**Background**

Racing clubs train new pilots indoors and at dusk. They need a small FPV racing quadcopter with lights along its arms, so that trainers can tell the craft apart and read their heading. A small precision machine shop will make 200 a year.

**Goals**

- Thrust of 3.2 N per rotor, in bursts of a second; a two-minute heat on one pack.
- At most 125 g without pack, propellers, canopy and fin.
- Colour lights on every arm and over the middle, using at most 4 W.
- Camera tilt adjustable from 25° to 45° upward.
- Pack changed without tools. Rotors taken out for cleaning with hand tools.
- Every mechanical part that a crash breaks, those of the motors included, sold singly as a spare.
- Making cost below 300 dollars, without pack and propellers.

**Constraints**

- Pack: three-cell lithium polymer, 550 mAh, 58 × 30 × 13 mm, 47 g, XT30 plug. It may swell by 1 mm in width and thickness.
- Propellers: 76 mm, 1.5 mm bore, M2 screws 5 mm apart. Propellers, canopy and fin add 16 g.
- Camera: 14 mm wide, M2 threads in its sides. Video at 5.8 GHz, at most 25 mW.
- With propellers on and canopy off, it fits a case 210 × 210 × 50 mm inside.
- Centre of mass within 3 mm of the rotors' middle, lengthwise.
- Loads: 50 N down on any one motor mount with the body held. In a crash the pack presses down with 25 N, or tailward with 41 N.
- Air from 0 to 40 °C, dry, with dust and grass.
- The shop buys no new stock materials for this run, and has no machine for balancing rotors.

The designer's answer:

## What a rotor must deliver

Four rotors give 12.8 N. With 97 g budgeted for the bare craft, 47 g of pack and 16 g of propellers, canopy and fin, flying mass is 160 g, and thrust is about eight times weight. The parts as drawn come nearer 115 g, which makes it about seven.

Ideal power for 3.2 N through a 76 mm disc is 3.2^1.5 / √(2 × 1.2 × 0.00454) = 55 W. If the propeller is 55% efficient, it takes 100 W. At 38,000 rpm (3,980 rad/s) that is 25 mN m.

For two minutes on 80% of 550 mAh, average current may reach 13 A. I budget 10 A, which gives 2.6 minutes.

## Where the pack, rotors and lights go

| Choice | Taken | Alternative | Why it loses |
|---|---|---|---|
| Pack | under the frame | on top | a 58 × 30 mm pack would cover the centre lights |
| Arms | 50° to the centre line | 45° | seen from above, propeller tips would pass the camera housing at 2.5 mm instead of 5.7 |
| Frame | one plate | four bolted arms | a second clamping plate, 40 × 30 × 2 mm, adds 7 g before screws |
| Controller | turned 45° | square to the craft | a mounting screw would stand in each arm's wire path |
| Stator | 14 mm across | 11 mm, same height | torque goes with diameter squared: 25 × (11/14)² = 15 mN m |
| Motors | made here, stators bought wound | bought whole | bells, shafts and bases must be sold singly |

The rotors stand 70 mm from the middle, 90 mm apart lengthwise and 107 mm across. Propellers clear each other by 14 mm.

## A plate that survives one bad landing

The arms are 12.5 mm wide and 2 mm thick. They reach their narrow section about 27 mm from the middle, so 50 N at the motor has a 43 mm lever: 50 × 43 / (12.5 × 2² / 6) = 260 MPa. 7075-T6 yields near 500 MPa. At 1.5 mm the stress would be 460 MPa, with almost nothing left.

Carbon laminate would save an estimated 13 g, but the shop doesn't stock it. Aluminium also takes the video transmitter's 1 W: the transmitter lies shield down on a thermal pad on the plate. The plate's nose is flush with the camera pod's, so the plate takes a head-on blow.

## Motors that come apart

The bought stator gives 2.1 mN m per ampere, so 12 A makes the 25 mN m. The controller's bridges use 20 A transistors. There is no gearing: the propeller screws to the bell.

- **Bearings:** two of 2 × 5 × 2.5 mm, pressed by their outer rings into the base. The 1.995 mm journal slips through the inner rings.
- **Thrust path:** thrust pulls the shaft up against a washer and an E-clip below the lower bearing, with 0.08 mm of end play. Once the clip is off, the bell lifts out by hand.
- **Shaft to hub:** 2.02 h6 in 2.00 H6, 0.008 to 0.020 mm tight, because thrust pulls the hub away from the shaft's collar.
- **Bell to flux ring:** a 16.46 mm spigot in a 16.4 mm seat carries the torque.

Each bell is balanced by hand with epoxy putty, as there is no machine for it.

## Holding a pack that swells

The tray's room is 59.5 × 31.2 × 14.2 mm. Two roof leaves press the pack to the floor; their rounded crests stand 12.0 mm above it, so any thicker pack is gripped. A strap would need no tray, but would leave the pack bare in a landing.

The pack slides in from the tail, and a 3.2 mm catch on a floor tongue springs up behind it. A fingertip lowers the tongue. The 41 N acts about 2.6 mm above the tongue's middle: bending and pull together give about 16 MPa, low for PA12. The room's middle is 1 mm behind the rotors' middle, which sets the balance.

## Camera between two stops

Two M2 screws clamp the camera in the pod's cheeks. Its case meets the pod's roof at 20°, and its lens barrel meets the window at 50°. It goes in from below with its lens on, so its focus isn't disturbed.

## Materials and processes at 200 a year

Three moulds at, say, 3,000 dollars each would take 45 of each craft's 300 dollars in the first year. The plastic parts are therefore printed and the metal ones cut from stock.

| Piece | Material | Process | What it asks of the shape |
|---|---|---|---|
| Frame plate | 7075-T6 | drilled and routed from sheet, anodised | one flat profile, rounded inner corners |
| Tray, pod, tail mount | PA12 | nylon powder printing | tray lies flat, so that latch and leaves bend along their layers |
| Standoffs | 6061-T6 | turned, tapped, anodised | same thread at both ends |
| Motor base | 7075-T6 | turned, milled, anodised | both bearing seats cut in one chucking |
| Bell top | 7075-T6 | turned, milled, anodised | spigot and shaft bore cut in one chucking |
| Flux ring | 11SMnPb30 steel | turned from tube, broached, blackened | pockets open at the end |
| Motor shaft | stainless 420 | turned, hardened, ground | steps on either side of one collar |
| Controller, light boards | FR4 | etched, assembled | |

Bought: wound stators, magnets, bearings, camera, radios, antennas, capacitor, plug and fasteners.

## Lights and wires

At 5 V and 32 mA per LED, 4 W allows 25. I use four on each of five boards: 20 × 0.032 × 5 = 3.2 W. The arm boards lie on foam over the taped phase wires. Their LEDs end 4.9 mm above the plate, and the propeller seats are at 12.5 mm.

Each controller edge faces an arm, so phase wires run straight to it. The camera lead makes a loop under the camera for tilt. Battery leads leave over the tail and are tied to the plate.

## Assembly and service

1. Build the motors and screw them to the plate.
2. Fit stack screws and transmitter, then the controller with its leads already soldered. Tie the capacitor and battery lead down.
3. Solder and tape the phase wires; fit the light boards.
4. Screw tray and standoffs together through the plate. Four screws free the tray later.
5. Fit the pod with its camera, then tail mount, video antenna and receiver.

## Check against the brief

| Target | Verdict |
|---|---|
| 3.2 N per rotor | to be tested; 12 A gives just the 25 mN m needed, with no reserve for iron and bearing drag. If thrust falls short, a stronger stator is needed |
| Two-minute heat | to be tested; 2.6 minutes at 10 A |
| 125 g | to be tested; budget 97 g, but the drawn parts add up to about 115 g, 31 g of it the plate, before the controller's chips. Past 125 g, the plate must be lightened |
| Lights, 4 W | met, 3.2 W |
| Tilt 25° to 45° | met, 20° to 50° |
| Pack change without tools | to be tested; a few newtons on the latch |
| Rotor out with hand tools | to be tested; the motor's four screws come out first, and it must tilt on its wires |
| Single spares | missed for the motor base and the flux ring: a bent base takes its glued stator with it, a bent ring its twelve glued magnets. The glue must let them come off whole, and its hold in a hot motor has to be tested. A bent arm costs a whole plate |
| 300 dollars | not costed; printing, bar stock and bought stators serve it, but part prices and shop hours must be added up before release |
| Pack, propeller and camera fits | propeller met: 1.5 mm shaft end, M2 holes 5 mm apart. Pack and camera not shown: a swollen pack has 0.2 mm of play and the camera none, while nylon printing varies by some 0.3 mm. Both rooms must be opened up or gauged |
| 25 mW video | met, 25 mW unit for 5.8 GHz |
| Case | met, 183 mm wide, 180 long with the plug lying on the case's floor, 43.6 high over the lens at 50°, in 210 × 210 × 50 mm |
| Balance within 3 mm | to be tested; estimated 2 mm aft |
| 50 N on a motor mount | met, 260 MPa in the arm against 500; the notch at its rounded root would have to nearly double that |
| Pack, 25 N down | to be tested; the slits round the latch weaken the tray's floor, whose stress has to be worked out first |
| Pack, 41 N tailward | to be tested; stress is low, but the pull may draw the 3.2 mm catch down by 1.5 mm. If the pack slips over, the catch needs an undercut |
| 0 to 40 °C, dust | to be tested; the bells are open to grit |
| No new stock or balancing machine | stock to be checked against the shop's list; no machine is used, but whether putty by hand reaches G6.3 is to be tested |

Three weak spots remain. All motors at full thrust draw 48 A, while the plug carries 30 A for a minute, so full throttle is for bursts only. The controller measures the pack, but only warns the pilot. To stay within the plug's rating, it must hold the current to 28 A after a second and to 15 A after a minute, which costs thrust on long climbs. The controller needs the propellers' air: at full load in 40 °C air I estimate 76 °C with it and about 155 °C without. It must throttle the motors back as it heats up, from a temperature still to be set by test, and shut off a jammed rotor; none of these limits is in the model yet. The controller can also turn a degree or two on its soft grommets, so firmer ones must be tried.

The new glue for stators and magnets still has to be found by trial, and the model that follows doesn't have it. Its release waits for this glue, for the costing, for the pack's and camera's rooms, for the controller's limits and for the temperature at which throttling starts.

design.py (build123d, millimetres) builds the pieces and their assembly, and ends with product, the parts list, where each made piece names the folder of its shop programs. Its other words: bodies: what moves as one, the first standing still; joins: how the copies of a body hold; joints: a tree, each at 0 in the pose drawn; holds_by: the pair that keeps a setting, or hand, or load; lifted: off the floor for this move; flexible: thin and springy; stops: copies that meet at the end of a range; cables: drawn only; order: each copy with the way it comes from, and how far; show: about six seconds of the product at work; in_place: wound, tied or threaded where it sits; limbs: a latch, tab or flap that bends as part of its piece; yearly: how many are made in a year; spec: the ratings, loads, sizes and flows of such a product; drives: what moves each axis; balances: it walks, flies, swims or balances; tolerances: datums, sizes and fits that matter, by piece. Part 1 of 2:

FILE: design.py
"""The nose points to -x, the craft's right side to +y. Heights named _Z count from the deck, the frame plate's top face."""
import math

from build123d import *


ON_END = (Align.CENTER, Align.CENTER, Align.MIN)
FRAME_MATERIAL = "aluminium 7075-T6"
PRINT_MATERIAL = "PA12"

# M2 fasteners
M2, M2_PITCH, M2_CLEAR = 2, 0.4, 2.2
HEAD_D, HEAD_H, HEAD_RIM, HEAD_FLAT, KEY_AF, KEY_DEPTH = 3.5, 1.3, 0.3, 2, 1.3, 0.9
NUT_AF, NUT_H = 4, 1.6
MOTOR_SCREW_L, CAMERA_SCREW_L, TRAY_SCREW_L, POD_SCREW_L = 4, 5, 8, 8
STANDOFF_SCREW_L, STACK_SCREW_L = 6, 16
STANDOFF_D, STANDOFF_L, STANDOFF_CHAMFER = 3.5, 16, 0.2
STANDOFF_THREAD = 6
FRONT_POST, REAR_POST = (-19, 8), (41, 7)
POSTS = [(x, side * y) for x, y in (FRONT_POST, REAR_POST) for side in (1, -1)]

# Battery tray: the pack slides in from the tail, two leaves press it to the floor, and a square catch springs up behind it
PACK_L, PACK_W, PACK_H = 58, 30, 13  # flat 3S 550 mAh pack
PACK_END_PLAY, PACK_PLAY = 1.5, 1.2  # for the makes' spread and for swelling
PACK_X = 1  # the middle of the pack's room: there the craft balances between its rotors
STOP_X, CATCH_X = (PACK_X + way * (PACK_L + PACK_END_PLAY) / 2 for way in (-1, 1))
TRAY_REAR, TRAY_R, TRAY_CORNER, TRAY_WALL = 38.9, 3, 2.5, 1.2
TRAY_FRONT, TRAY_FLOOR, TRAY_ROOF, TRAY_FLOOR_R, TRAY_ROOF_R, SLIT = -22.2, 2, 1.6, 0.6, 1.5, 0.8
STOP_W, STOP_T = 13, 2.4  # a bow from floor to roof, under the nose and between the pod's screws
TRAY_RAILS, TRAY_RAIL_H = (-12.6, 12.6), 1.5  # keep the pack off the screw heads
TRAY_W, TRAY_H = PACK_W + PACK_PLAY + 2 * TRAY_WALL, TRAY_FLOOR + PACK_H + PACK_PLAY + TRAY_RAIL_H + TRAY_ROOF
LATCH_ROOT, LATCH_ROOT_HALF, LATCH_TIP_HALF, LATCH_SWING = 0, 11, 6, 7  # a tongue of the floor, forked round the USB plug's way; a fingertip presses it down
CATCH_H, CATCH_CREST, CATCH_RAMP, CATCH_R = 3.2, 1.6, 30, 0.6
CATCH_END = CATCH_X + CATCH_CREST + CATCH_H / math.tan(math.radians(CATCH_RAMP))
LEAF_ROOT, LEAF_CREST, LEAF_TIP, LEAF_Y, LEAF_W, LEAF_PRESS, LEAF_SWING = 21, -1, 3, 8.2, 6, 1.2, 6  # they grip packs from 12 to 14.2 mm thick
FINGER_NOTCH, TRAY_EAR = (11, 10), (43.8, 9.6, 2.4)
TRAY_VENT, TRAY_TIE_WINDOW, HEAD_PASS = (13, 9), (4.4, 17), 4.2

# Frame plate
PLATE_T = 2
DECK = TRAY_H + PLATE_T
MOTOR_REACH, ARM_ANGLE, ARM_W = 70, 50, 12.5
ARMS = {"rear right": ARM_ANGLE, "front right": 180 - ARM_ANGLE, "front left": 180 + ARM_ANGLE, "rear left": -ARM_ANGLE}
PAD_START, PAD_SHOULDER = (56.5, 12), (69, 12.4, 4)  # along the arm, (half width,) radius
PAD_TIP = (79, 5.5, 3)
NOSE_END, NOSE_HALF = -44.6, 11.2
NOSE, NOSE_CHEEK = (NOSE_END, 9.2, 1.5), (-34, NOSE_HALF, 15)  # flush with the pod, so that the plate takes a head-on blow
TAIL_HALF, TAIL_END, TONGUE_HALF, TONGUE_END = 9.8, 44.5, 6, 55
LOBE_HALF, LOBE_END, ROOT_R = 2.8, 20.8, 4
MOTOR_PCD, MOTOR_PCD_WIDE, CLIP_RELIEF = 9, 12, 4.6  # 9 mm and 12 mm motor patterns
SMALL_STACK = 16  # 16 x 16 stack pattern
USB_WINDOW, NOSE_WINDOW, NOSE_WINDOW_X, WINDOW_R = (12, 8), (13, 9), -32, 2
TIE_SLOT, TIE_SLOT_Y = (4.6, 2.2), 7.4
POD_SCREWS = [(-32, side * 9.2) for side in (1, -1)]

# Controller stack: 25.5 mm square pattern, turned 45 degrees
STACK, STACK_TURN = 25.5, 45
STACK_R = STACK / math.sqrt(2)
STACK_SCREWS = [(STACK_R, 0), (0, STACK_R), (-STACK_R, 0), (0, -STACK_R)]
GROMMET_D, GROMMET_WAIST, GROMMET_LOW, GROMMET_HIGH = 4.5, 3, 2, 2.2  # heights
FC_SIDE, FC_T, FC_CORNER, FC_MOUTH = 31.6, 1.2, 20.4, 2
FC_Z = NUT_H + GROMMET_LOW
FC_TOP = FC_Z + FC_T
# Pads, in the controller's own axes: +x faces the rear right arm, +y the front right one
PHASE_ROW, PHASE_HOLE, BATTERY_HOLE, CAMERA_HOLE = 14.55, 0.9, 2, 0.6
PHASE_PADS = {"rear right": [(PHASE_ROW, v) for v in (-1.2, 2.6, 6.4)], "front right": [(u, PHASE_ROW) for u in (7.7, 3.9, 0.1)],
              "front left": [(-PHASE_ROW, v) for v in (-0.1, -3.9, -7.7)], "rear left": [(u, -PHASE_ROW) for u in (-7.7, -3.9, -0.1)]}
BATTERY_PADS = [(13.7, -8.5), (13.7, -4.9)]  # plus, minus
CAMERA_PADS = [(u, 14.3) for u in (-8.4, -6.9, -5.4)]
RECEIVER_PADS = [(-14.3, v) for v in (2.7, 4.2, 5.7, 7.2)]
LIGHT_PADS = [(8, v) for v in (-2.6, -1.1, 0.4)]
SOCKET_AT, SOCKET = (5.7, -13.6), (6, 4.3, 2.9)  # JST SH, four ways, under the board
VTX_PLUG, VTX_PLUG_IN, VTX_PLUG_GRIP, SH_PITCH, SH_GRIP = (5, 5.2, 1.9), 3, (6.6, 1, 2.6), 1, 0.04

# Motor, size 1404, 9 teeth and 12 magnets
BELL_D, BELL_TURNS = 18, (82, 77, 67, 70)
BASE_D, BASE_T, BASE_SCALLOP = 13, 2.4, (7.6, 3)
TUBE_D, TUBE_TOP, SEAT_D, TUBE_BORE, LEAD_IN = 6.2, 9, 6.8, 4.2, 0.2
BEARING_BORE, BEARING_D, BEARING_W, BEARING_SPLIT = 2, 5, 2.5, 3.1  # MR52ZZ
BALL_PCD, BALL_D, BALL_PLAY = 3.5, 0.8, 0.01
BEARING_SEAT, JOURNAL_D = BEARING_D - 0.01, BEARING_BORE - 0.005  # N7, and a slip fit: with its clip off the bell lifts out by hand
STATOR_D, STATOR_H, TEETH = 14, 4, 9
STATOR_Z, YOKE_D, TOOTH_W, SHOE_T, SLOT_MOUTH, GLUE_GAP = 4.2, 8, 1.3, 0.55, 1, 0.02
COIL_FROM, COIL_TO, COIL_W, COIL_END = 4.1, 6.1, (2.7, 3.9), 1.2
MAGNETS, MAGNET_T, MAGNET_H, MAGNET_ARC, AIR_GAP = 12, 1, 4, 26, 0.2
MAGNET_Z = STATOR_Z + (STATOR_H - MAGNET_H) / 2
RING_BORE, RING_Z, RING_TOP = STATOR_D + 2 * (AIR_GAP + MAGNET_T), 3.6, 9.9
SPIGOT_Z, SPIGOT_BORE, RING_PRESS = MAGNET_Z + MAGNET_H, 15, 0.06
RIB_W, RIB_H, RIB_TOP = 0.45, 0.3, SPIGOT_Z - LEAD_IN  # ribs in the ring space the magnets
RIB_TURN = (MAGNET_ARC + 360 / MAGNETS) / 2
SHIM_D, SHIM_BORE, SHIM_T = 3, 2.05, 0.3
HUB_Z, HUB_TOP, HUB_D, RIM_TOP, RIM_EDGE, BAY_Z = 10, 12.5, 7.2, 11, 0.4, 9.8
FORKS, FORK_R, FORK_SPREAD, SPOKE_W, STEM_W = 4, 4.3, 22.5, 1, 1.8
BAY_INNER, BAY_R, CROTCH_R = 3.1, 1.2, 0.55
PROP_PCD, PROP_SHAFT_D, SHAFT_TOP = 5, 1.5, 16.6  # T-mount propeller: 1.5 mm bore, M2 screws 5 mm apart, which may reach 3.2 mm below the seat
SHAFT_D, SHAFT_PRESS, SHAFT_END, SHAFT_CHAMFER = 2, 0.02, -1.4, 0.15  # H6/s6 in the hub, which thrust pulls away from the collar
COLLAR_D = 2.8  # the hub is pressed home on the shaft's collar, which stands on the upper inner ring
CLIP_D, CLIP_T, GROOVE_D, GROOVE_W, END_PLAY = 4, 0.4, 1.5, 0.45, 0.08  # DIN 6799 1.5; the shim sets the end play
GROOVE_Z = -SHIM_T - END_PLAY - CLIP_T

# Wires, tape and sleeves on the arms
PHASE_D, PHASE_PITCH, LINK_D, RADIO_D, SIGNAL_D, COAX_D, LEAD_D = 1.1, 1.2, 1.3, 1.2, 0.8, 0.9, 2.2
TAPE_START, TAPE_W, TAPE_T = 30.5, 18, 0.2
SLEEVE_START, SLEEVE_L, SLEEVE_T = 57, 3.6, 0.25
FOAM_T, ARM_FOAM, RADIO_FOAM = 1, (18, 5), (6, 10)

# Light boards
LIGHT_T, LEDS, LED_PITCH, LED_SIDE, LED_H, LENS_D, LENS_T = 1, 4, 5.7, 5, 1.6, 4, 0.6
ARM_LIGHT, ARM_LIGHT_START, ARM_LIGHT_R, ARM_LED_FIRST, ARM_PAD_X = (28, 7.5), 22, 0.8, 7.7, 1.9
ARM_LIGHT_Z = PHASE_D + TAPE_T + FOAM_T
ARM_LEDS = [ARM_LED_FIRST + k * LED_PITCH for k in range(LEDS)]
CENTRE_LIGHT, CENTRE_SHOULDER, CENTRE_TIP_R = (44, 14), 15.6, 1.2
CENTRE_LIGHT_Z = FC_TOP + GROMMET_HIGH
CENTRE_TOP = CENTRE_LIGHT_Z + LIGHT_T
CENTRE_LEDS = [(k - (LEDS - 1) / 2) * LED_PITCH for k in range(LEDS)]
LINK_PITCH, LINK_X, LINK_Y = 2, 12.8, 5.6

# Camera: nano class, 14 mm wide, M2 brass inserts in its sides, M8 lens
PIVOT_X, PIVOT_Z, TILT, TILT_LOW, TILT_HIGH = -31, 10, 45, 20, 50
CASE_W, CASE_BACK, CASE_FRONT, CASE_R, CASE_THREAD = 14, 5, 2.5, 1, 2.8
HOLDER_D, HOLDER_END, LENS_THREAD, LENS_PITCH, LENS_ROOT = 9.6, 4.5, 8, 0.5, 1.5
BARREL_D, BARREL_START, BARREL_END, BARREL_EDGE, GLASS_D, GLASS_T, GLASS_LIP = 12.6, 6.5, 11.5, 0.8, 5.8, 1, 0.3
BEZEL_RINGS, BEZEL_STEP = (9, 7.2), 0.2
GLASS_SEAT = BARREL_END - len(BEZEL_RINGS) * BEZEL_STEP - GLASS_T
LOCK_RING_D, LOCK_RING_T = 10, 1.5  # drawn tight against the holder, it keeps the maker's focus
CAMERA_PLUG, CAMERA_PLUG_Y, CAMERA_PLUG_IN, CAMERA_PLUG_PITCH, PLUG_KEY = (4.3, 3.2, 4), -1.5, 3, 1.25, 0.7  # Molex PicoBlade, three ways

# Camera pod
POD_REAR, POD_NOSE, POD_STEP = -16, NOSE_END, -24.2
POD_PLAN = [NOSE, NOSE_CHEEK, (-26, NOSE_HALF, 15), (POD_REAR, 10.8, 1)]
POD_H, POD_FACE, POD_SHOULDER, POD_WALL, CAP_T = 19.2, 6.8, (8.2, 3), 1.4, 1.6
POD_RIDGE_FOOT, POD_RIDGE_TOP, POD_RIDGE_H = (7.5, POD_REAR - 0.3, 0.8), (6.4, -20.2, 2), 1.5
POD_ROOM_REAR, POD_DOOR_HALF, POD_NOTCH, WINDOW_PLAY, STOP_PLAY = -22.2, 5.1, 23, 0.3, 0.1
POD_PILOT, POD_PILOT_DEPTH, POD_SCREW_PITCH = 1.7, 7, 0.9
POST_BORE, CHEEK_T, CHEEK_PLAY, CHEEK_BOSS_D = 3.8, 2.7, 0.3, 6

# Tail mount
TUB_Z, TUB_FLOOR, TUB_RIM, TUB_HALF, TUB_WALL, TUB_EDGE = CENTRE_TOP, 1.2, 15.5, 9.8, 2.8, 0.9
TUB_SHOULDER, TUB_TIP, TUB_TIP_R, TUB_REAR, TUB_PROW_Z = 22.2, 12, 4.1, 38.2, 11
BOSS_D, BOSS_EDGE, SHELF_END, SHELF_HALF = 5.8, 0.9, 52.3, 6.6
BRIDGE = [(TUB_REAR, 12, 0, 1), (REAR_POST[0], 11, 0, 1.4), (43, 8, 0.2, 1.8), (46, 5, 1, 2)]  # x, width, drop below the bosses, radius: it tapers to the antenna
SHELF_Z, WELL_HALF, WELL_ROOF, WELL_LIP, NUT_ROOM, WHIP_PLAY = 11.2, 4, 16, (0.8, 1), 6.4, 0.15
RX_LEDGE, RX_LEDGE_Z = (22.6, 34.5), 11.5  # the tub is open below the receiver's ledge

# Radios and antennas
RADIO_X, RADIO_R = 30.2, 0.8
VTX, VTX_X, VTX_T, VTX_SHIELD, HEAT_PAD_T = (15, 13), 31.5, 1, (11, 11, 1.5), 0.5  # it lies on its shield, and its 1 W goes into the frame plate
VTX_TOP = HEAT_PAD_T + VTX_SHIELD[2] + VTX_T
VTX_UFL_AT, VTX_UFL_TURN = (4.7, -4.6), 75
RX, RX_T, RX_PARTS_H, SHRINK_T, SHRINK_L, RX_PAD_PITCH = (15.4, 12.8), 0.8, 1.3, 0.2, 13, 2.6
RX_Z = RX_LEDGE_Z + TUB_FLOOR + FOAM_T + SHRINK_T
RX_CHIPS = [(-2.6, 3.2, 4, 4, 0.9), (-2.6, -2, 3, 3, 0.9), (1.6, 4.4, 2, 1.6, 0.7), (-3.6, -5.2, 2.4, 1.6, RX_PARTS_H), (0.4, -4.8, 1.6, 1, 0.6), (0.4, -0.4, 1, 1.6, 0.6)]
UFL_AT, UFL_D, UFL_TURN, UFL_L = (4.2, -2.6), 2.6, 55, 3
UFL_POST_D, UFL_POST_H, UFL_GRIP = 2, 0.9, 0.04  # U.FL socket
WHIP_Z, WHIP_START, WHIP_STEP, WHIP_END, WHIP_D, WHIP_TIP_D = 14, REAR_POST[0], 55.5, 69.5, 3, 2.6
TEE_X, TEE_Y, TEE_SPAN, TEE_D, TEE_TIP, TEE_STEM = 52.6, -2.4, 59, 1.5, (1.9, 3), (3, 7.5)

# Battery lead
CAP_D, CAP_L, CAP_AT, CAP_LEGS, CAP_TIE_X, CAP_TIE_BEND = 6.3, 11, (29, -1.5), 2.5, 31, 35
CAP_Z = VTX_TOP + FOAM_T + CAP_D / 2
TIE_W, TIE_T, TIE_HEAD, LEAD_TIE_X = 2.4, 0.8, (4.2, 2.6, 3), 50.2
LEAD_Z = (TEE_STEM[0] + TEE_D + LEAD_D) / 2  # the lead lies across the control antenna
PLUG, PLUG_AT, PLUG_TURN, PLUG_PINS = (13, 10.2, 5.2), (84, 6.8), 5, 5  # XT30
PLUG_PLUS_R, PLUG_MINUS_R = 0.5, 1.8  # XT30's key: the square side is plus, the rounded side minus
PLUG_WAIST = (2.5, 1.5, 0.25)  # finger grip: start, length, depth
PLUG_WALL, PLUG_BACK, PIN_D, PIN_CUP, PIN_L = 0.7, 5.5, 2, 3, 12
BOOT_D, BOOT_L = 3.4, 9


def polar(r, angle):
    return r * math.cos(math.radians(angle)), r * math.sin(math.radians(angle))


def turned(x, y, angle):
    """The point (x, y), turned about the origin."""
    c, s = polar(1, angle)
    return x * c - y * s, x * s + y * c


def mirrored(half):
    """A whole outline from the corners (x, y, radius) on one side of the x axis."""
    return half + [(x, -y, r) for x, y, r in reversed(half) if y]


def outline(corners):
    """A sketch through corners (x, y, radius), drawn anticlockwise."""
    if sum(a[0] * b[1] - a[1] * b[0] for a, b in zip(corners, corners[1:] + corners[:1])) < 0:
        corners = corners[::-1]
    points, bends = [Vector(x, y) for x, y, _ in corners], []
    for before, point, after, (*_, r) in zip(points[-1:] + points, points, points[1:] + points[:1], corners):
        back, on = (before - point).normalized(), (after - point).normalized()
        reach = r / math.tan(math.radians(back.get_angle(on) / 2))
        bends.append((point + back * reach, point + on * reach, -back, r))
    with BuildSketch() as shape:
        with BuildLine():
            for (start, end, way, r), following in zip(bends, bends[1:] + bends[:1]):
                if r:
                    TangentArc(start, end, tangent=way)
                Line(end, following[0])
        make_face()
    return shape.sketch


def profile(*points):
    """A section in the XZ plane through points (x or radius, z)."""
    return Plane.XZ * outline([(x, z, 0) for x, z in points])


# ---------------------------------------------------------------- airframe

def arm_corners(angle, lead_y, trail_x):
    """One arm's edge: from the spine's side at lead_y, round the motor pad, to the side lobe's flank at trail_x."""
    c, s = polar(1, angle)
    half = ARM_W / 2
    pad = [(PAD_START[0], half, PAD_START[1]), PAD_SHOULDER, PAD_TIP]
    corners = [((lead_y + half * c) / s, -half, ROOT_R), *[(x, -y, r) for x, y, r in pad], *reversed(pad), ((trail_x + half * s) / c, half, ROOT_R / 2)]
    return [(*turned(x, y, angle), r) for x, y, r in corners]


def make_frame_plate():
    rear = [(TONGUE_END, TONGUE_HALF, 1.5), (TAIL_END, TONGUE_HALF, 1.2), (TAIL_END, TAIL_HALF, 2.4), *arm_corners(ARM_ANGLE, TAIL_HALF, LOBE_HALF)]
    lobe = [(LOBE_HALF, LOBE_END, 2.5), (-LOBE_HALF, LOBE_END, 2.5)]
    front = [(-x, y, r) for x, y, r in reversed(arm_corners(ARM_ANGLE, NOSE_HALF, LOBE_HALF))]
    with BuildPart() as plate:
        extrude(outline(mirrored(rear + lobe + front + [NOSE_CHEEK, NOSE])), PLATE_T)
        with BuildSketch():
            with Locations(*STACK_SCREWS, *POSTS, *POD_SCREWS):
                Circle(M2_CLEAR / 2)
            with GridLocations(SMALL_STACK, SMALL_STACK, 2, 2):
                Circle(M2_CLEAR / 2)
            for angle in ARMS.values():
                with Locations(Location(polar(MOTOR_REACH, angle), angle)):
                    Circle(CLIP_RELIEF / 2)
                    with PolarLocations((MOTOR_PCD + MOTOR_PCD_WIDE) / 4, 4, 45):
                        SlotCenterToCenter((MOTOR_PCD_WIDE - MOTOR_PCD) / 2, M2_CLEAR)
            RectangleRounded(*USB_WINDOW, WINDOW_R)
            with Locations((NOSE_WINDOW_X, 0)):
                RectangleRounded(*NOSE_WINDOW, WINDOW_R)
            with Locations((CAP_TIE_X, 0)), GridLocations(0, 2 * TIE_SLOT_Y, 1, 2):
                SlotOverall(*TIE_SLOT)
        extrude(amount=PLATE_T, mode=Mode.SUBTRACT)
    return plate.part


def make_battery_tray():
    length, ceiling, inner = TRAY_REAR - TRAY_FRONT, TRAY_H - TRAY_ROOF, TRAY_W / 2 - TRAY_WALL
    crest, leaf_low = TRAY_FLOOR + CATCH_H, TRAY_FLOOR + PACK_H - LEAF_PRESS
    with BuildPart() as tray:
        with BuildSketch(Plane.YZ.offset(TRAY_FRONT)):
            with Locations((0, TRAY_H / 2)):
                RectangleRounded(TRAY_W, TRAY_H, TRAY_R)
            add(outline([(-inner, TRAY_FLOOR, TRAY_FLOOR_R), (inner, TRAY_FLOOR, TRAY_FLOOR_R), (inner, ceiling, TRAY_ROOF_R), (-inner, ceiling, TRAY_ROOF_R)]), mode=Mode.SUBTRACT)
            with Locations(*[(y, ceiling) for y in TRAY_RAILS]):
                Rectangle(TRAY_WALL, TRAY_RAIL_H, align=(Align.CENTER, Align.MAX))
        extrude(amount=length)
        extrude(outline(mirrored([(TRAY_FRONT, TRAY_W / 2, 0), (TRAY_REAR, TRAY_W / 2, TRAY_CORNER)])), TRAY_H, mode=Mode.INTERSECT)
        extrude(Plane.XY.offset(ceiling) * outline(mirrored([(TRAY_REAR, TRAY_EAR[1], 0), TRAY_EAR])), TRAY_ROOF)
        with BuildSketch(Plane.XZ):  # stop for the pack
            add(outline([(TRAY_FRONT, 0, 0), (TRAY_FRONT, TRAY_FLOOR, 0), (STOP_X, TRAY_FLOOR, TRAY_FLOOR_R), (STOP_X, ceiling, TRAY_ROOF_R), (TRAY_FRONT, ceiling, 0),
                         (TRAY_FRONT, TRAY_H, 0), (STOP_X - STOP_T, TRAY_H, TRAY_R), (STOP_X - STOP_T, 0, TRAY_R)]))
        extrude(amount=STOP_W / 2, both=True)
        with BuildSketch(Plane.XZ):  # pushed back by its front corners, the pack is pinched through these
            with Locations((TRAY_REAR, TRAY_FLOOR + (PACK_H + PACK_PLAY) / 2)):
                SlotOverall(2 * FINGER_NOTCH[0], FINGER_NOTCH[1])
        extrude(amount=TRAY_W, both=True, mode=Mode.SUBTRACT)
        with BuildSketch():  # room round the latch, and ways for the USB plug and the front screws
            with Locations((LATCH_ROOT, 0)):
                Rectangle(length, 2 * (LATCH_ROOT_HALF + SLIT), align=(Align.MIN, Align.CENTER))
            add(outline(mirrored([(LATCH_ROOT, LATCH_ROOT_HALF, 0), (CATCH_X, LATCH_TIP_HALF, 0), (CATCH_END, LATCH_TIP_HALF, 0)])), mode=Mode.SUBTRACT)
            RectangleRounded(*TRAY_VENT, WINDOW_R)
            with Locations(*POSTS[:2]):
                Circle(HEAD_PASS / 2)
        extrude(amount=TRAY_FLOOR, mode=Mode.SUBTRACT)
        catch = outline([(CATCH_X, TRAY_FLOOR, 0), (CATCH_END, TRAY_FLOOR, 0), (CATCH_X + CATCH_CREST, crest, 2 * CATCH_R), (CATCH_X, crest, CATCH_R)])
        extrude(Plane.XZ * catch, LATCH_TIP_HALF, both=True)
        with BuildSketch(Plane.XY.offset(ceiling)):  # the roof is open over the leaves, and clears the stack screws' heads and the tie
            add(outline(mirrored([(-TRAY_VENT[0] / 2, TRAY_RAILS[1] - TRAY_WALL / 2, WINDOW_R), (LEAF_ROOT, TRAY_RAILS[1] - TRAY_WALL / 2, 0)])))
            with Locations(STACK_SCREWS[2]):
                Circle(HEAD_PASS / 2)
            with Locations(*POSTS):
                Circle(M2_CLEAR / 2 + 0.1)
            with Locations((CAP_TIE_X, 0)):
                RectangleRounded(*TRAY_TIE_WINDOW, 1)
        extrude(amount=TRAY_ROOF, mode=Mode.SUBTRACT)
        underside = [(LEAF_ROOT, ceiling, 0), (LEAF_CREST, leaf_low, 6), (LEAF_CREST - LEAF_TIP, leaf_low + 1, 0)]
        leaf = outline(underside + [(x, z + TRAY_ROOF, r) for x, z, r in reversed(underside)])
        for y in (LEAF_Y, -LEAF_Y):
            extrude(Plane.XZ.offset(y) * leaf, LEAF_W / 2, both=True)
    return tray.part


def lens_plane(tilt):
    """Through the camera's pivot, square to the lens."""
    ahead, up = polar(1, tilt)
    return Plane((PIVOT_X, 0, PIVOT_Z), x_dir=(0, 1, 0), z_dir=(-ahead, 0, up))


def make_camera_pod():
    def face_x(z, depth):
        return PIVOT_X + (z - PIVOT_Z) - depth * math.sqrt(2)

    def face_z(x, depth):
        return PIVOT_Z + (x - PIVOT_X) + depth * math.sqrt(2)

    def stop_z(x):
        """The case's top lies against this slope at the lowest tilt."""
        ahead, up = polar(1, TILT_LOW)
        return PIVOT_Z + (CASE_W / 2 + STOP_PLAY - (x - PIVOT_X) * up) / ahead

    half, deck_top = NOSE_HALF, STANDOFF_L + CAP_T
    roof_half, shoulder = POD_SHOULDER
    inner, ceiling, barrel = POD_FACE - POD_WALL, POD_H - POD_WALL, BARREL_D / 2
    with BuildPart() as pod:
        extrude(outline(mirrored(POD_PLAN)), POD_H)
        side = profile((POD_NOSE, 0), (POD_NOSE, face_z(POD_NOSE, POD_FACE)), (face_x(POD_H, POD_FACE), POD_H), (POD_STEP, POD_H), (POD_STEP, deck_top), (POD_REAR, deck_top), (POD_REAR, 0))
        extrude(side, half + 1, both=True, mode=Mode.INTERSECT)
        with BuildSketch(Plane.YZ):  # chamfered shoulders
            Polygon((-half - 1, 0), (half + 1, 0), (half + 1, POD_H - shoulder - 1), (roof_half, POD_H), (-roof_half, POD_H), (-half - 1, POD_H - shoulder - 1), align=None)
        extrude(amount=POD_NOSE, mode=Mode.INTERSECT)
        loft([Plane.XY.offset(z) * outline(mirrored([(POD_STEP, root, 0), (x, tip, 0)]))
              for z, (root, x, tip) in ((deck_top, POD_RIDGE_FOOT), (deck_top + POD_RIDGE_H, POD_RIDGE_TOP))])
        chin, step, lintel = POD_NOSE + POD_WALL, POD_STEP - POD_WALL, deck_top - POD_WALL
        room = profile((chin, 0), (chin, face_z(chin, inner)), (face_x(ceiling, inner), ceiling), (step, ceiling), (step, stop_z(step)), (POD_ROOM_REAR, stop_z(POD_ROOM_REAR)), (POD_ROOM_REAR, 0))
        extrude(room, CASE_W / 2 + CHEEK_PLAY, both=True, mode=Mode.SUBTRACT)
        for way in (1, -1):  # the camera bears on two bosses, whose slopes lead it in
            with Locations(Plane((PIVOT_X, way * CASE_W / 2, PIVOT_Z), z_dir=(0, way, 0))):
                Cone(CHEEK_BOSS_D / 2, CHEEK_BOSS_D / 2 + 2 * CHEEK_PLAY, CHEEK_PLAY, align=ON_END)
        door = outline(mirrored([(POD_ROOM_REAR, POD_DOOR_HALF, 0), (POD_DOOR_HALF - POD_NOTCH, POD_DOOR_HALF, 0), (POD_REAR + 1, POD_NOTCH + POD_REAR + 1, 0)]))
        gable = Plane.YZ * outline([(-lintel, 0, 0), (lintel, 0, 0), (0, lintel, 0)])
        add(extrude(door, lintel, mode=Mode.PRIVATE) & extrude(gable, POD_ROOM_REAR, mode=Mode.PRIVATE), mode=Mode.SUBTRACT)  # clears the controller's front corner
        # The window is the barrel's sweep: its upper end stops the tilt
        ahead, aside = polar(1, (TILT_HIGH - TILT_LOW) / 2)
        for depth in (CASE_FRONT, 2 * BARREL_END):
            with BuildSketch(lens_plane((TILT_LOW + TILT_HIGH) / 2).offset(depth)):
                SlotOverall(2 * (depth * aside + barrel + STOP_PLAY) / ahead, 2 * (barrel + WINDOW_PLAY), rotation=90)
        loft(ruled=True, mode=Mode.SUBTRACT)
        ahead, up = polar(1, TILT)
        with BuildSketch():  # its lower lip is cut back, so that the camera comes in from below with its lens on
            with Locations((PIVOT_X - (BARREL_END - BARREL_EDGE) * ahead, 0)):
                Ellipse(barrel * up + WINDOW_PLAY, barrel + WINDOW_PLAY)
        extrude(amount=POD_H, mode=Mode.SUBTRACT)
        with Locations(*POD_SCREWS):
            Cylinder(POD_PILOT / 2, POD_PILOT_DEPTH, align=ON_END, mode=Mode.SUBTRACT)
        with Locations(*POSTS[:2]):
            Cylinder(POST_BORE / 2, STANDOFF_L, align=ON_END, mode=Mode.SUBTRACT)
            Cylinder(M2_CLEAR / 2 + 0.1, POD_H, align=ON_END, mode=Mode.SUBTRACT)
        for way in (1, -1):
            with Locations(Plane((PIVOT_X, way * (CASE_W / 2 + CHEEK_T), PIVOT_Z), z_dir=(0, way, 0))):
                Cylinder(HEAD_PASS / 2, half, align=ON_END, mode=Mode.SUBTRACT)
                Cylinder(M2_CLEAR / 2 + 0.1, 2 * CHEEK_T, mode=Mode.SUBTRACT)
    return pod.part


def make_tail_mount():
    post_x = REAR_POST[0]
    top, floor, inner_half = STANDOFF_L + CAP_T, TUB_Z + TUB_FLOOR, TUB_HALF - TUB_WALL
    with BuildPart() as mount:
        tub = outline(mirrored([(TUB_TIP, 0, TUB_TIP_R), (TUB_SHOULDER, TUB_HALF, 4), (post_x, TUB_HALF, 0)]))
        extrude(Plane.XY.offset(TUB_Z) * tub, TUB_RIM - TUB_Z)
        rim = mount.faces().sort_by(Axis.Z)[-1].edges()
        fillet([e for e in rim if e.center().X < post_x - 1], TUB_EDGE)
        # The prow drops toward the stack, so that the receiver's wires pass over it
        extrude(profile((TUB_TIP, TUB_PROW_Z - 1), (TUB_SHOULDER, TUB_RIM), (TUB_TIP, TUB_RIM)), TUB_HALF, both=True, mode=Mode.SUBTRACT)
        with Locations(*[(x, y, TUB_Z) for x, y in POSTS[2:]]):
            Cylinder(BOSS_D / 2, top - TUB_Z, align=ON_END)
        fillet(mount.edges().group_by(Axis.Z)[-1], BOSS_EDGE)
        with Locations(((post_x + SHELF_END) / 2, 0, SHELF_Z)):
            Box(SHELF_END - post_x, 2 * SHELF_HALF, WHIP_Z - SHELF_Z, align=ON_END)
        loft([Plane.YZ.offset(x) * outline([(-width / 2, WHIP_Z - 1, 0), (width / 2, WHIP_Z - 1, 0), (width / 2, top - drop, r), (-width / 2, top - drop, r)])
              for x, width, drop, r in BRIDGE], ruled=True)
        room = outline(mirrored([(STACK_R, NUT_ROOM / 2 - 1, 0), (TUB_SHOULDER + 1, inner_half, 1.5), (TUB_REAR - 0.2, inner_half, 0.6)]))
        extrude(Plane.XY.offset(floor) * room, top, mode=Mode.SUBTRACT)
        with BuildSketch(Plane.XY.offset(TUB_Z)):  # only the prow has a floor
            add(room)
            Rectangle(2 * RX_LEDGE[0], 2 * TUB_HALF, mode=Mode.SUBTRACT)
        extrude(amount=TUB_FLOOR, mode=Mode.SUBTRACT)
        with Locations((sum(RX_LEDGE) / 2, 0, RX_LEDGE_Z)):
            Box(RX_LEDGE[1] - RX_LEDGE[0], 2 * inner_half, TUB_FLOOR, align=ON_END)
        with Locations((STACK_R, 0, floor)):
            Cylinder(NUT_ROOM / 2, top, align=ON_END, mode=Mode.SUBTRACT)
            Cylinder(M2_CLEAR / 2 + 0.1, top, mode=Mode.SUBTRACT)
        lip_x, lip_z = WHIP_START - WELL_LIP[0], WELL_ROOF - WELL_LIP[1]  # well for the antennas' leads; the video antenna stops on its lip
        well = profile((TUB_REAR - 1, TUB_Z), (WHIP_START, TUB_Z), (WHIP_START, lip_z), (lip_x, lip_z), (lip_x, WELL_ROOF), (TUB_REAR - 1, WELL_ROOF))
        extrude(well, WELL_HALF, both=True, mode=Mode.SUBTRACT)
        with Locations(*POSTS[2:]):
            Cylinder(POST_BORE / 2, STANDOFF_L, align=ON_END, mode=Mode.SUBTRACT)
            Cylinder(M2_CLEAR / 2 + 0.1, top, align=ON_END, mode=Mode.SUBTRACT)
        with BuildSketch(Plane.YZ.offset(WHIP_START)):  # the antenna is glued along 11 mm: a socket in the bridge, then a cradle in the shelf
            with Locations((0, WHIP_Z)):
                Circle((WHIP_D + WHIP_PLAY) / 2)
        extrude(amount=SHELF_END - WHIP_START, mode=Mode.SUBTRACT)
    return mount.part


def make_standoff():
    with BuildPart() as post:
        Cylinder(STANDOFF_D / 2, STANDOFF_L, align=ON_END)
        chamfer(post.edges().filter_by(GeomType.CIRCLE), STANDOFF_CHAMFER)
        Cylinder((M2 - M2_PITCH) / 2, STANDOFF_L, align=ON_END, mode=Mode.SUBTRACT)
        with Locations((0, 0, 0), (0, 0, STANDOFF_L - STANDOFF_THREAD)):
            Cylinder(M2 / 2, STANDOFF_THREAD, align=ON_END, mode=Mode.SUBTRACT)
    return post.part


# ---------------------------------------------------------------- motor; z = 0 on the deck

def make_motor_base():
    seat, tube, bore = BEARING_SEAT / 2, TUBE_D / 2, TUBE_BORE / 2
    with BuildPart() as base:
        revolve(profile((seat + LEAD_IN, 0), (BASE_D / 2 - LEAD_IN, 0), (BASE_D / 2, LEAD_IN), (BASE_D / 2, BASE_T), (SEAT_D / 2, BASE_T), (SEAT_D / 2, STATOR_Z), (tube, STATOR_Z),
                        (tube, TUBE_TOP - LEAD_IN), (tube - LEAD_IN, TUBE_TOP), (seat + LEAD_IN, TUBE_TOP), (seat, TUBE_TOP - LEAD_IN), (seat, TUBE_TOP - BEARING_W),
                        (bore, TUBE_TOP - BEARING_W), (bore, BEARING_W), (seat, BEARING_W), (seat, LEAD_IN)), Axis.Z)
        with PolarLocations(BASE_SCALLOP[0], 4):  # the phase wires leave by the inboard one
            Cylinder(BASE_SCALLOP[1], BASE_T, align=ON_END, mode=Mode.SUBTRACT)
        with PolarLocations(MOTOR_PCD / 2, 4, 45):
            Cylinder(M2 / 2, BASE_T, align=ON_END, mode=Mode.SUBTRACT)
    return base.part


def bell_bays():
    """The two kinds of opening between the spokes: inside a fork, and between two forks."""
    tip = polar(BELL_D / 2, FORK_SPREAD)
    slope = math.degrees(math.atan2(tip[1], tip[0] - FORK_R))
    c, s = polar(1, slope)
    shift, run, between = SPOKE_W / 2 / s, BELL_D / 2, 360 / FORKS
    crotch = outline(mirrored([(FORK_R + shift, 0, CROTCH_R), (FORK_R + shift + run * c, run * s, 0)]))
    flank = [(FORK_R - shift + STEM_W / 2 * c / s, STEM_W / 2, BAY_R), (FORK_R - shift + run * c, run * s, 0)]
    gap = outline(mirrored([(BAY_INNER, 0, BAY_R), *[(*turned(x, y, -between / 2), r) for x, y, r in flank]]))
    return crotch, Rot(Z=between / 2) * gap


def make_bell_top():
    rim, spigot, bore = BELL_D / 2, (RING_BORE + RING_PRESS) / 2, SHAFT_D / 2
    with BuildPart() as top:
        revolve(profile((bore, HUB_TOP), (HUB_D / 2, HUB_TOP), (rim - RIM_EDGE, RIM_TOP), (rim, RIM_TOP - RIM_EDGE), (rim, RING_TOP), (spigot, RING_TOP), (spigot, SPIGOT_Z + LEAD_IN),
                        (spigot - LEAD_IN, SPIGOT_Z), (SPIGOT_BORE / 2, SPIGOT_Z), (SPIGOT_BORE / 2, HUB_Z), (bore + SHAFT_CHAMFER, HUB_Z), (bore, HUB_Z + SHAFT_CHAMFER)), Axis.Z)
        for bay in bell_bays():
            for place in PolarLocations(0, FORKS).locations:
                extrude(Pos(Z=BAY_Z) * place * bay, HUB_TOP, mode=Mode.SUBTRACT)
        with PolarLocations(PROP_PCD / 2, FORKS):
            Cylinder(M2 / 2, HUB_TOP, align=ON_END, mode=Mode.SUBTRACT)
    return top.part


def magnet_pockets():
    """The ring's bore, less the ribs between the magnets."""
    with BuildSketch() as pockets:
        Circle(RING_BORE / 2)
        with PolarLocations(RING_BORE / 2, MAGNETS, RIB_TURN):
            Rectangle(2 * RIB_H, RIB_W, mode=Mode.SUBTRACT)
    return pockets.sketch


def make_flux_ring():
    inner, outer = RING_BORE / 2, BELL_D / 2
    with BuildPart() as ring:
        revolve(profile((inner - RIB_H, RING_Z), (outer - LEAD_IN, RING_Z), (outer, RING_Z + LEAD_IN), (outer, RING_TOP), (inner + LEAD_IN, RING_TOP), (inner, RING_TOP - LEAD_IN),
                        (inner, RIB_TOP), (inner - RIB_H, RIB_TOP)), Axis.Z)
        extrude(Plane.XY.offset(RING_Z) * magnet_pockets(), RIB_TOP - RING_Z, mode=Mode.SUBTRACT)
    return ring.part


def make_motor_shaft():
    journal, seat, nose, edge = JOURNAL_D / 2, (SHAFT_D + SHAFT_PRESS) / 2, PROP_SHAFT_D / 2, SHAFT_CHAMFER
    with BuildPart() as shaft:
        revolve(profile((0, SHAFT_END), (journal - edge, SHAFT_END), (journal, SHAFT_END + edge), (journal, GROOVE_Z), (GROOVE_D / 2, GROOVE_Z), (GROOVE_D / 2, GROOVE_Z + GROOVE_W),
                        (journal, GROOVE_Z + GROOVE_W), (journal, TUBE_TOP), (COLLAR_D / 2, TUBE_TOP), (COLLAR_D / 2, HUB_Z), (seat, HUB_Z), (seat, HUB_TOP - edge), (seat - edge, HUB_TOP), (nose, HUB_TOP),
                        (nose, SHAFT_TOP - edge), (nose - edge, SHAFT_TOP), (0, SHAFT_TOP)), Axis.Z)
    return shaft.part


def make_stator_core():
    with BuildPart() as core:
        with BuildSketch(Plane.XY.offset(STATOR_Z)):
            Circle(STATOR_D / 2)
            Circle(STATOR_D / 2 - SHOE_T, mode=Mode.SUBTRACT)
            with PolarLocations(STATOR_D / 2, TEETH, 180 / TEETH):
                Rectangle(4 * SHOE_T, SLOT_MOUTH, mode=Mode.SUBTRACT)
            with PolarLocations((STATOR_D - SHOE_T) / 4, TEETH):
                Rectangle((STATOR_D - SHOE_T) / 2, TOOTH_W)
            Circle(YOKE_D / 2)
            Circle(TUBE_D / 2 + GLUE_GAP, mode=Mode.SUBTRACT)
        extrude(amount=STATOR_H)
    return core.part


def make_stator_winding():
    middle = STATOR_Z + STATOR_H / 2
    with BuildPart() as coil:
        for r, width in zip((COIL_FROM, COIL_TO), COIL_W):
            with BuildSketch(Plane.YZ.offset(r)):
                with Locations((0, middle)):
                    RectangleRounded(width, STATOR_H + 2 * COIL_END, COIL_END)
        loft()
        with Locations((COIL_FROM, 0, middle)):
            Box(STATOR_D, TOOTH_W, STATOR_H, mode=Mode.SUBTRACT)
    with BuildPart() as winding:
        with PolarLocations(0, TEETH):
            add(coil.part)
        with BuildSketch(Plane.XY.offset(STATOR_Z - COIL_END - 0.2)):  # crossovers from coil to coil
            Circle(COIL_FROM + 1.2)
            Circle(COIL_FROM + 0.4, mode=Mode.SUBTRACT)
        extrude(amount=COIL_END / 2)
    return winding.part


def make_magnet():
    inner, outer = STATOR_D / 2 + AIR_GAP, RING_BORE / 2 - GLUE_GAP
    with BuildPart() as magnet:
        revolve(profile((inner, MAGNET_Z), (outer, MAGNET_Z), (outer, SPIGOT_Z), (inner, SPIGOT_Z)), Axis.Z, MAGNET_ARC)
    return magnet.part


def ring(outer_d, inner_d, height):
    with BuildPart() as part:
        Cylinder(outer_d / 2, height, align=ON_END)
        Cylinder(inner_d / 2, height, align=ON_END, mode=Mode.SUBTRACT)
    return part.part


def make_bearing_outer():
    with BuildPart() as race:  # shields and the row of balls are one with it
        add(ring(BEARING_D, BEARING_SPLIT + 0.1, BEARING_W))
        with Locations((0, 0, BEARING_W / 2)):
            Torus(BALL_PCD / 2, BALL_D / 2)
    return race.part


def make_bearing_inner():
    with BuildPart() as race:
        add(ring(BEARING_SPLIT, BEARING_BORE, BEARING_W))
        with Locations((0, 0, BEARING_W / 2)):
            Torus(BALL_PCD / 2, BALL_D / 2 + BALL_PLAY, mode=Mode.SUBTRACT)
    return race.part


def make_shim():
    return ring(SHIM_D, SHIM_BORE, SHIM_T)


def make_clip():
    with BuildPart() as clip:
        with BuildSketch():
            Circle(CLIP_D / 2)
            Circle(GROOVE_D / 2, mode=Mode.SUBTRACT)
            with Locations((CLIP_D / 2, 0)):
                Rectangle(CLIP_D, 0.85 * GROOVE_D, mode=Mode.SUBTRACT)
        extrude(amount=CLIP_T)
    return clip.part


# ---------------------------------------------------------------- boards

def make_controller():
    with BuildPart() as board:
        with BuildSketch():
            Rectangle(FC_SIDE, FC_SIDE)
            Rectangle(2 * FC_CORNER, 2 * FC_CORNER, rotation=45, mode=Mode.INTERSECT)
            with PolarLocations(STACK_R, 4, 45):  # open seats for the grommets
                Circle(GROMMET_WAIST / 2, mode=Mode.SUBTRACT)
                Rectangle(GROMMET_D, FC_MOUTH, align=(Align.MIN, Align.CENTER), mode=Mode.SUBTRACT)
            with Locations(*[pad for pads in PHASE_PADS.values() for pad in pads]):
                Circle(PHASE_HOLE / 2, mode=Mode.SUBTRACT)
            with Locations(*BATTERY_PADS):
                Circle(BATTERY_HOLE / 2, mode=Mode.SUBTRACT)
            with Locations(*CAMERA_PADS):
                Circle(CAMERA_HOLE / 2, mode=Mode.SUBTRACT)
        extrude(amount=FC_T)
    return board.part


def make_centre_light():
    length, width = CENTRE_LIGHT
    tip = CENTRE_SHOULDER + width / 2
    with BuildPart() as board:
        extrude(outline(mirrored([(-tip, 0, (tip - length / 2) / (math.sqrt(2) - 1)), (-CENTRE_SHOULDER, width / 2, CENTRE_TIP_R),
                                  (CENTRE_SHOULDER, width / 2, CENTRE_TIP_R), (tip, 0, (tip - length / 2) / (math.sqrt(2) - 1))])), LIGHT_T)
        with Locations(*STACK_SCREWS[::2]):
            Hole(M2_CLEAR / 2)
    return board.part


def make_arm_light():
    with BuildPart() as board:
        with BuildSketch():
            RectangleRounded(*ARM_LIGHT, ARM_LIGHT_R, align=(Align.MIN, Align.CENTER))
        extrude(amount=LIGHT_T)
    return board.part


def make_led():
    with BuildPart() as led:
        Box(LED_SIDE, LED_SIDE, LED_H, align=ON_END)
        with Locations((0, 0, LED_H - LENS_T)):
            Cylinder(LENS_D / 2, LENS_T, align=ON_END, mode=Mode.SUBTRACT)
    return led.part


def make_led_lens():
    with BuildPart() as lens:
        with Locations((0, 0, LED_H - LENS_T)):
            Cylinder(LENS_D / 2, LENS_T, align=ON_END)
    return lens.part


def make_grommet():
    flange, waist, bore = GROMMET_D / 2, GROMMET_WAIST / 2, M2 / 2 + 0.02
    top = GROMMET_LOW + FC_T + GROMMET_HIGH
    with BuildPart() as grommet:
        revolve(profile((bore, 0), (flange, 0), (flange, GROMMET_LOW), (waist, GROMMET_LOW), (waist, GROMMET_LOW + FC_T), (flange, GROMMET_LOW + FC_T), (flange, top), (bore, top)), Axis.Z)
        fillet([e for e in grommet.edges().filter_by(GeomType.CIRCLE) if e.radius > waist + 0.1], 0.4)
    return grommet.part


def make_vtx_socket():
    with BuildPart() as socket:
        Box(*SOCKET)
        with Locations((0, -SOCKET[1] / 2, 0)):
            Box(VTX_PLUG[0] - SH_GRIP, 2 * VTX_PLUG_IN, VTX_PLUG[2], mode=Mode.SUBTRACT)
    return socket.part


def make_vtx_plug():
    with BuildPart() as plug:
        with Locations((0, VTX_PLUG_IN - SOCKET[1] / 2, 0)):
            Box(*VTX_PLUG, align=(Align.CENTER, Align.MAX, Align.CENTER))
        with Locations((0, VTX_PLUG_IN - SOCKET[1] / 2 - VTX_PLUG[1], 0)):
            Box(*VTX_PLUG_GRIP, align=(Align.CENTER, Align.MIN, Align.CENTER))
    return plug.part


# ---------------------------------------------------------------- camera; z along the lens, origin on the pivot

def camera_plug_section(grip):
    """On the case's back; two bevelled corners key it."""
    half, low, high = (CAMERA_PLUG[0] - grip) / 2, CAMERA_PLUG_Y - CAMERA_PLUG[1] / 2, CAMERA_PLUG_Y + CAMERA_PLUG[1] / 2
    side = [(half, low), (half, high - PLUG_KEY), (half - PLUG_KEY, high)]
    return Plane.XY.offset(-CASE_BACK) * outline([(x, y, 0) for x, y in side] + [(-x, y, 0) for x, y in reversed(side)])


def make_camera_case():
    with BuildPart() as case:
        with BuildSketch(Plane.XY.offset(-CASE_BACK)):
            RectangleRounded(CASE_W, CASE_W, CASE_R)
        extrude(amount=CASE_BACK + CASE_FRONT)
        Cylinder(HOLDER_D / 2, HOLDER_END, align=ON_END)
        with Locations((0, 0, LENS_ROOT - 1)):
            Cylinder(LENS_THREAD / 2, HOLDER_END, align=ON_END, mode=Mode.SUBTRACT)
        for way in (1, -1):
            with Locations(Plane((way * CASE_W / 2, 0, 0), z_dir=(way, 0, 0))):
                Hole(M2 / 2, CASE_THREAD)
        extrude(camera_plug_section(SH_GRIP), CAMERA_PLUG_IN, mode=Mode.SUBTRACT)
    return case.part


def make_camera_plug():
    with BuildPart() as plug:
        extrude(Pos(Z=CAMERA_PLUG_IN - CAMERA_PLUG[2]) * camera_plug_section(0), CAMERA_PLUG[2])
    return plug.part


def make_lock_ring():
    return ring(LOCK_RING_D, LENS_THREAD, LOCK_RING_T)

def make_camera_lens():
    barrel, lip = BARREL_D / 2, GLASS_D / 2 - GLASS_LIP
    bezel = [(d / 2, BARREL_END - (k + down) * BEZEL_STEP) for k, d in enumerate(BEZEL_RINGS) for down in (0, 1)]
    with BuildPart() as lens:
        revolve(profile((0, LENS_ROOT), (LENS_THREAD / 2, LENS_ROOT), (LENS_THREAD / 2, BARREL_START), (barrel, BARREL_START), (barrel, BARREL_END - BARREL_EDGE),
                        (barrel - BARREL_EDGE, BARREL_END), *bezel, (lip, GLASS_SEAT + GLASS_T), (lip, GLASS_SEAT), (0, GLASS_SEAT)), Axis.Z)
        add(make_lens_glass(), mode=Mode.SUBTRACT)  # the bezel's lip is rolled over the glass
    return lens.part


def make_lens_glass():
    with BuildPart() as glass:
        with BuildSketch(Plane.XZ):
            with BuildLine():
                Polyline((0, BARREL_END), (0, GLASS_SEAT), (GLASS_D / 2, GLASS_SEAT), (GLASS_D / 2, GLASS_SEAT + GLASS_T / 2))
                TangentArc((0, BARREL_END), (GLASS_D / 2, GLASS_SEAT + GLASS_T / 2), tangent=(1, 0))
            make_face()
        revolve(axis=Axis.Z)
    return glass.part


# ---------------------------------------------------------------- radios, lead and small parts

def make_transmitter():
    with BuildPart() as vtx:
        Box(*VTX_SHIELD, align=ON_END)
        with BuildSketch(Plane.XY.offset(VTX_SHIELD[2])):
            RectangleRounded(*VTX, RADIO_R)
        extrude(amount=VTX_T)
        with Locations((*VTX_UFL_AT, VTX_SHIELD[2] + VTX_T)):
            Cylinder(UFL_POST_D / 2, UFL_POST_H, align=ON_END)
    return vtx.part


def make_heat_pad():
    with BuildPart() as pad:
        Box(*VTX_SHIELD[:2], HEAT_PAD_T, align=ON_END)
    return pad.part


def make_receiver():
    with BuildPart() as rx:
        with BuildSketch():
            RectangleRounded(*RX, RADIO_R)
        extrude(amount=RX_T)
        for x, y, length, width, height in RX_CHIPS:
            with Locations((x, y, RX_T)):
                Box(length, width, height, align=ON_END)
        with Locations((*UFL_AT, RX_T)):
            Cylinder(UFL_POST_D / 2, UFL_POST_H, align=ON_END)
    return rx.part


def make_antenna_plug():
    with BuildPart() as plug:  # U.FL
        Cylinder(UFL_D / 2, RX_PARTS_H, align=ON_END)
        with Locations((UFL_L / 2, 0, 0)):
            Box(UFL_L, UFL_D / 2, RX_PARTS_H - 0.1, align=ON_END)
        Cylinder((UFL_POST_D - UFL_GRIP) / 2, UFL_POST_H, align=ON_END, mode=Mode.SUBTRACT)
    return plug.part


def make_receiver_sleeve():
    height = RX_T + RX_PARTS_H
    with BuildPart() as sleeve:
        with BuildSketch(Plane.YZ.offset(RX[0] / 2)):
            with Locations((0, height / 2)):
                RectangleRounded(RX[1] + 2 * SHRINK_T, height + 2 * SHRINK_T, 2 * SHRINK_T)
                Rectangle(RX[1], height, mode=Mode.SUBTRACT)
        extrude(amount=-SHRINK_L)
    return sleeve.part


def make_video_antenna():
    with BuildPart() as whip:
        revolve(profile((0, 0), (WHIP_D / 2, 0), (WHIP_D / 2, WHIP_STEP - WHIP_START), (WHIP_TIP_D / 2, WHIP_STEP - WHIP_START + 1), (WHIP_TIP_D / 2, WHIP_END - WHIP_START), (0, WHIP_END - WHIP_START)), Axis.Z)
        fillet(whip.edges().sort_by(Axis.Z)[-1], WHIP_TIP_D / 3)
    return whip.part


def make_control_antenna():
    stem_d, stem_l = TEE_STEM
    with BuildPart() as tee:
        with Locations((TEE_D - stem_l / 2, TEE_Y, 0)):
            Box(stem_l, stem_d, stem_d)
        fillet(tee.edges().filter_by(Axis.X), stem_d / 5)
        Cylinder(TEE_D / 2, TEE_SPAN, rotation=(90, 0, 0))
        with GridLocations(0, TEE_SPAN - TEE_TIP[1], 1, 2):
            Cylinder(TEE_TIP[0] / 2, TEE_TIP[1], rotation=(90, 0, 0))
    return tee.part


def make_capacitor():
    with BuildPart() as can:
        Cylinder(CAP_D / 2, CAP_L, rotation=(0, 90, 0))
        fillet(can.edges().filter_by(GeomType.CIRCLE), 0.5)
    return can.part


def band(corners, thickness, width):
    """A strip of that thickness, wound about the x axis round corners (y, z, radius)."""
    inside = outline(corners)
    with BuildPart() as strip:
        with BuildSketch(Plane.YZ):
            add(inside)
            offset(amount=thickness)
            add(inside, mode=Mode.SUBTRACT)
        extrude(amount=width / 2, both=True)
    return strip.part


def make_arm_tape():
    crest = PHASE_PITCH + PHASE_D / 2
    return band([(-ARM_W / 2, -PLATE_T, 0), (ARM_W / 2, -PLATE_T, 0), (ARM_W / 2, 0, 0), (crest, PHASE_D, 0), (-crest, PHASE_D, 0), (-ARM_W / 2, 0, 0)], TAPE_T, TAPE_W)


def make_lead_sleeve():
    half, high = PHASE_PITCH + PHASE_D / 2 + 0.1, PHASE_D + 0.3
    return band([(y, z, PHASE_D / 2) for y, z in ((-half, 0), (half, 0), (half, high), (-half, high))], SLEEVE_T, SLEEVE_L)


def make_lead_tie():
    high, lead_top = TEE_STEM[0], LEAD_Z + LEAD_D / 2
    loop = band([(-TONGUE_HALF, -PLATE_T, 0), (TONGUE_HALF, -PLATE_T, 0), (TONGUE_HALF, lead_top, 1.5), (1, lead_top, 1.5),
                 (TEE_Y - high / 2 + 0.2, high - 0.05, high / 5), (-TONGUE_HALF, 0, 0)], TIE_T, TIE_W)
    with BuildPart() as tie:
        add(loop)
        with Locations((0, TONGUE_HALF + TIE_T / 2 + TIE_HEAD[1] / 2, high - 0.6)):
            Box(*TIE_HEAD, align=ON_END)
        with Locations((0, TONGUE_HALF + TIE_T / 2, 1)):
            Box(TIE_W, TIE_T, high, align=ON_END)
    return tie.part


def make_capacitor_tie():
    """Round the capacitor, the battery leads and the transmitter, which it presses on its heat pad."""
    half, can = VTX[1] / 2, CAP_D / 2
    over_can = [(CAP_AT[1] + y, CAP_Z + z, can - 0.1) for y, z in (polar(can / math.cos(math.radians(CAP_TIE_BEND)), angle) for angle in (90 - CAP_TIE_BEND, 90 + CAP_TIE_BEND))]
    loop = band([(-half, -PLATE_T, 0), (half, -PLATE_T, 0), (half, VTX_TOP + LEAD_D + 0.4, 1), *over_can, (-half, VTX_TOP + FOAM_T, 1)], TIE_T, TIE_W)
    with BuildPart() as tie:
        add(loop)
        with Locations((0, -half - TIE_T / 2 - TIE_HEAD[1] / 2, 0.2)):
            Box(*TIE_HEAD, align=ON_END)
    return tie.part


def foam_pad(size):
    with BuildPart() as pad:
        Box(*size, FOAM_T, align=ON_END)
    return pad.part


def make_arm_foam():
    return foam_pad(ARM_FOAM)


def make_radio_foam():
    return foam_pad(RADIO_FOAM)


def make_battery_plug():
    def keyed(inset):
        y, z = PLUG[1] / 2 - inset, PLUG[2] / 2 - inset
        plus, minus = (max(r - inset, 0) for r in (PLUG_PLUS_R, PLUG_MINUS_R))
        return outline([(-y, -z, plus), (y, -z, minus), (y, z, minus), (-y, z, plus)])

    waist_x, waist_l, waist_depth = PLUG_WAIST
    with BuildPart() as plug:
        extrude(Plane.YZ * keyed(0), PLUG[0])
        extrude(Plane.YZ.offset(waist_x) * (keyed(0) - keyed(waist_depth)), waist_l, mode=Mode.SUBTRACT)
        extrude(Plane.YZ.offset(PLUG_BACK) * keyed(PLUG_WALL), PLUG[0], mode=Mode.SUBTRACT)
        with BuildSketch(Plane.YZ):
            with GridLocations(PLUG_PINS, 0, 2, 1):
                Circle(PIN_D / 2)
        extrude(amount=PLUG_BACK, mode=Mode.SUBTRACT)
    return plug.part


def make_plug_pin():
    with BuildPart() as pin:
        with Locations((0, 0, -PIN_CUP)):
            Cylinder(PIN_D / 2, PIN_CUP + PIN_L, align=ON_END)
        fillet(pin.edges().sort_by(Axis.Z)[-1], PIN_D / 3)
    return pin.part


def make_plug_boot():
    with BuildPart() as boot:
        revolve(profile((PIN_D / 2, 0), (BOOT_D / 2, 0), (BOOT_D / 2, -PIN_CUP - 1), (LEAD_D / 2 + 0.35, -BOOT_L), (LEAD_D / 2 + 0.05, -BOOT_L), (LEAD_D / 2 + 0.05, -PIN_CUP), (PIN_D / 2, -PIN_CUP)), Axis.Z)
    return boot.part


def button_screw(length):
    """ISO 7380 pattern, M2."""
    with BuildPart() as screw:
        with BuildSketch(Plane.XZ):
            with BuildLine():
                Polyline((HEAD_FLAT / 2, HEAD_H), (0, HEAD_H), (0, -length), (M2 / 2 - 0.2, -length), (M2 / 2, 0.2 - length), (M2 / 2, 0), (HEAD_D / 2, 0), (HEAD_D / 2, HEAD_RIM))
                RadiusArc((HEAD_FLAT / 2, HEAD_H), (HEAD_D / 2, HEAD_RIM), HEAD_D / 2)
            make_face()
        revolve(axis=Axis.Z)
        with BuildSketch(Plane.XY.offset(HEAD_H)):
            RegularPolygon(KEY_AF / 2, 6, major_radius=False)
        extrude(amount=-KEY_DEPTH, mode=Mode.SUBTRACT)
    return screw.part


def make_nut():
    corner = NUT_AF / math.sqrt(3)
    with BuildPart() as nut:
        with BuildSketch():
            RegularPolygon(NUT_AF / 2, 6, major_radius=False)
        extrude(amount=NUT_H)
        revolve(profile((M2 / 2, 0), (NUT_AF / 2 - 0.05, 0), (corner + 0.05, 0.25), (corner + 0.05, NUT_H - 0.25), (NUT_AF / 2 - 0.05, NUT_H), (M2 / 2, NUT_H)), Axis.Z, mode=Mode.INTERSECT)
    return nut.part


# ---------------------------------------------------------------- places

def on_deck(x, y, z=0):
    return Location((x, y, DECK + z))


ARM_AT = [Location((0, 0, DECK), (0, 0, angle)) for angle in ARMS.values()]
MOTOR_AT = [arm * Pos(MOTOR_REACH, 0) for arm in ARM_AT]
BELL_AT = [Location(motor.position, (0, 0, turn)) for motor, turn in zip(MOTOR_AT, BELL_TURNS)]
ARM_LIGHT_AT = [arm * Pos(ARM_LIGHT_START, 0, ARM_LIGHT_Z) for arm in ARM_AT]
LED_AT = [on_deck(x, 0, CENTRE_TOP) for x in CENTRE_LEDS] + [light * Pos(x, 0, LIGHT_T) for light in ARM_LIGHT_AT for x in ARM_LEDS]
CONTROLLER_AT = on_deck(0, 0, FC_Z) * Rot(Z=STACK_TURN)
VTX_SOCKET_AT = CONTROLLER_AT * Pos(*SOCKET_AT, -SOCKET[2] / 2)
CAMERA_AT = on_deck(0, 0) * lens_plane(TILT).location
CHEEK_AT = [on_deck(PIVOT_X, way * (CASE_W / 2 + CHEEK_T), PIVOT_Z) * Rot(X=-90 * way) for way in (1, -1)]
RX_AT = on_deck(RADIO_X, 0, RX_Z)
UFL_PLACES = [RX_AT * Pos(*UFL_AT, RX_T) * Rot(Z=UFL_TURN), on_deck(VTX_X, 0, VTX_TOP) * Pos(*VTX_UFL_AT) * Rot(Z=VTX_UFL_TURN)]
BATTERY_PLUG_AT = Location((*PLUG_AT, PLUG[2] / 2), (0, 0, PLUG_TURN))
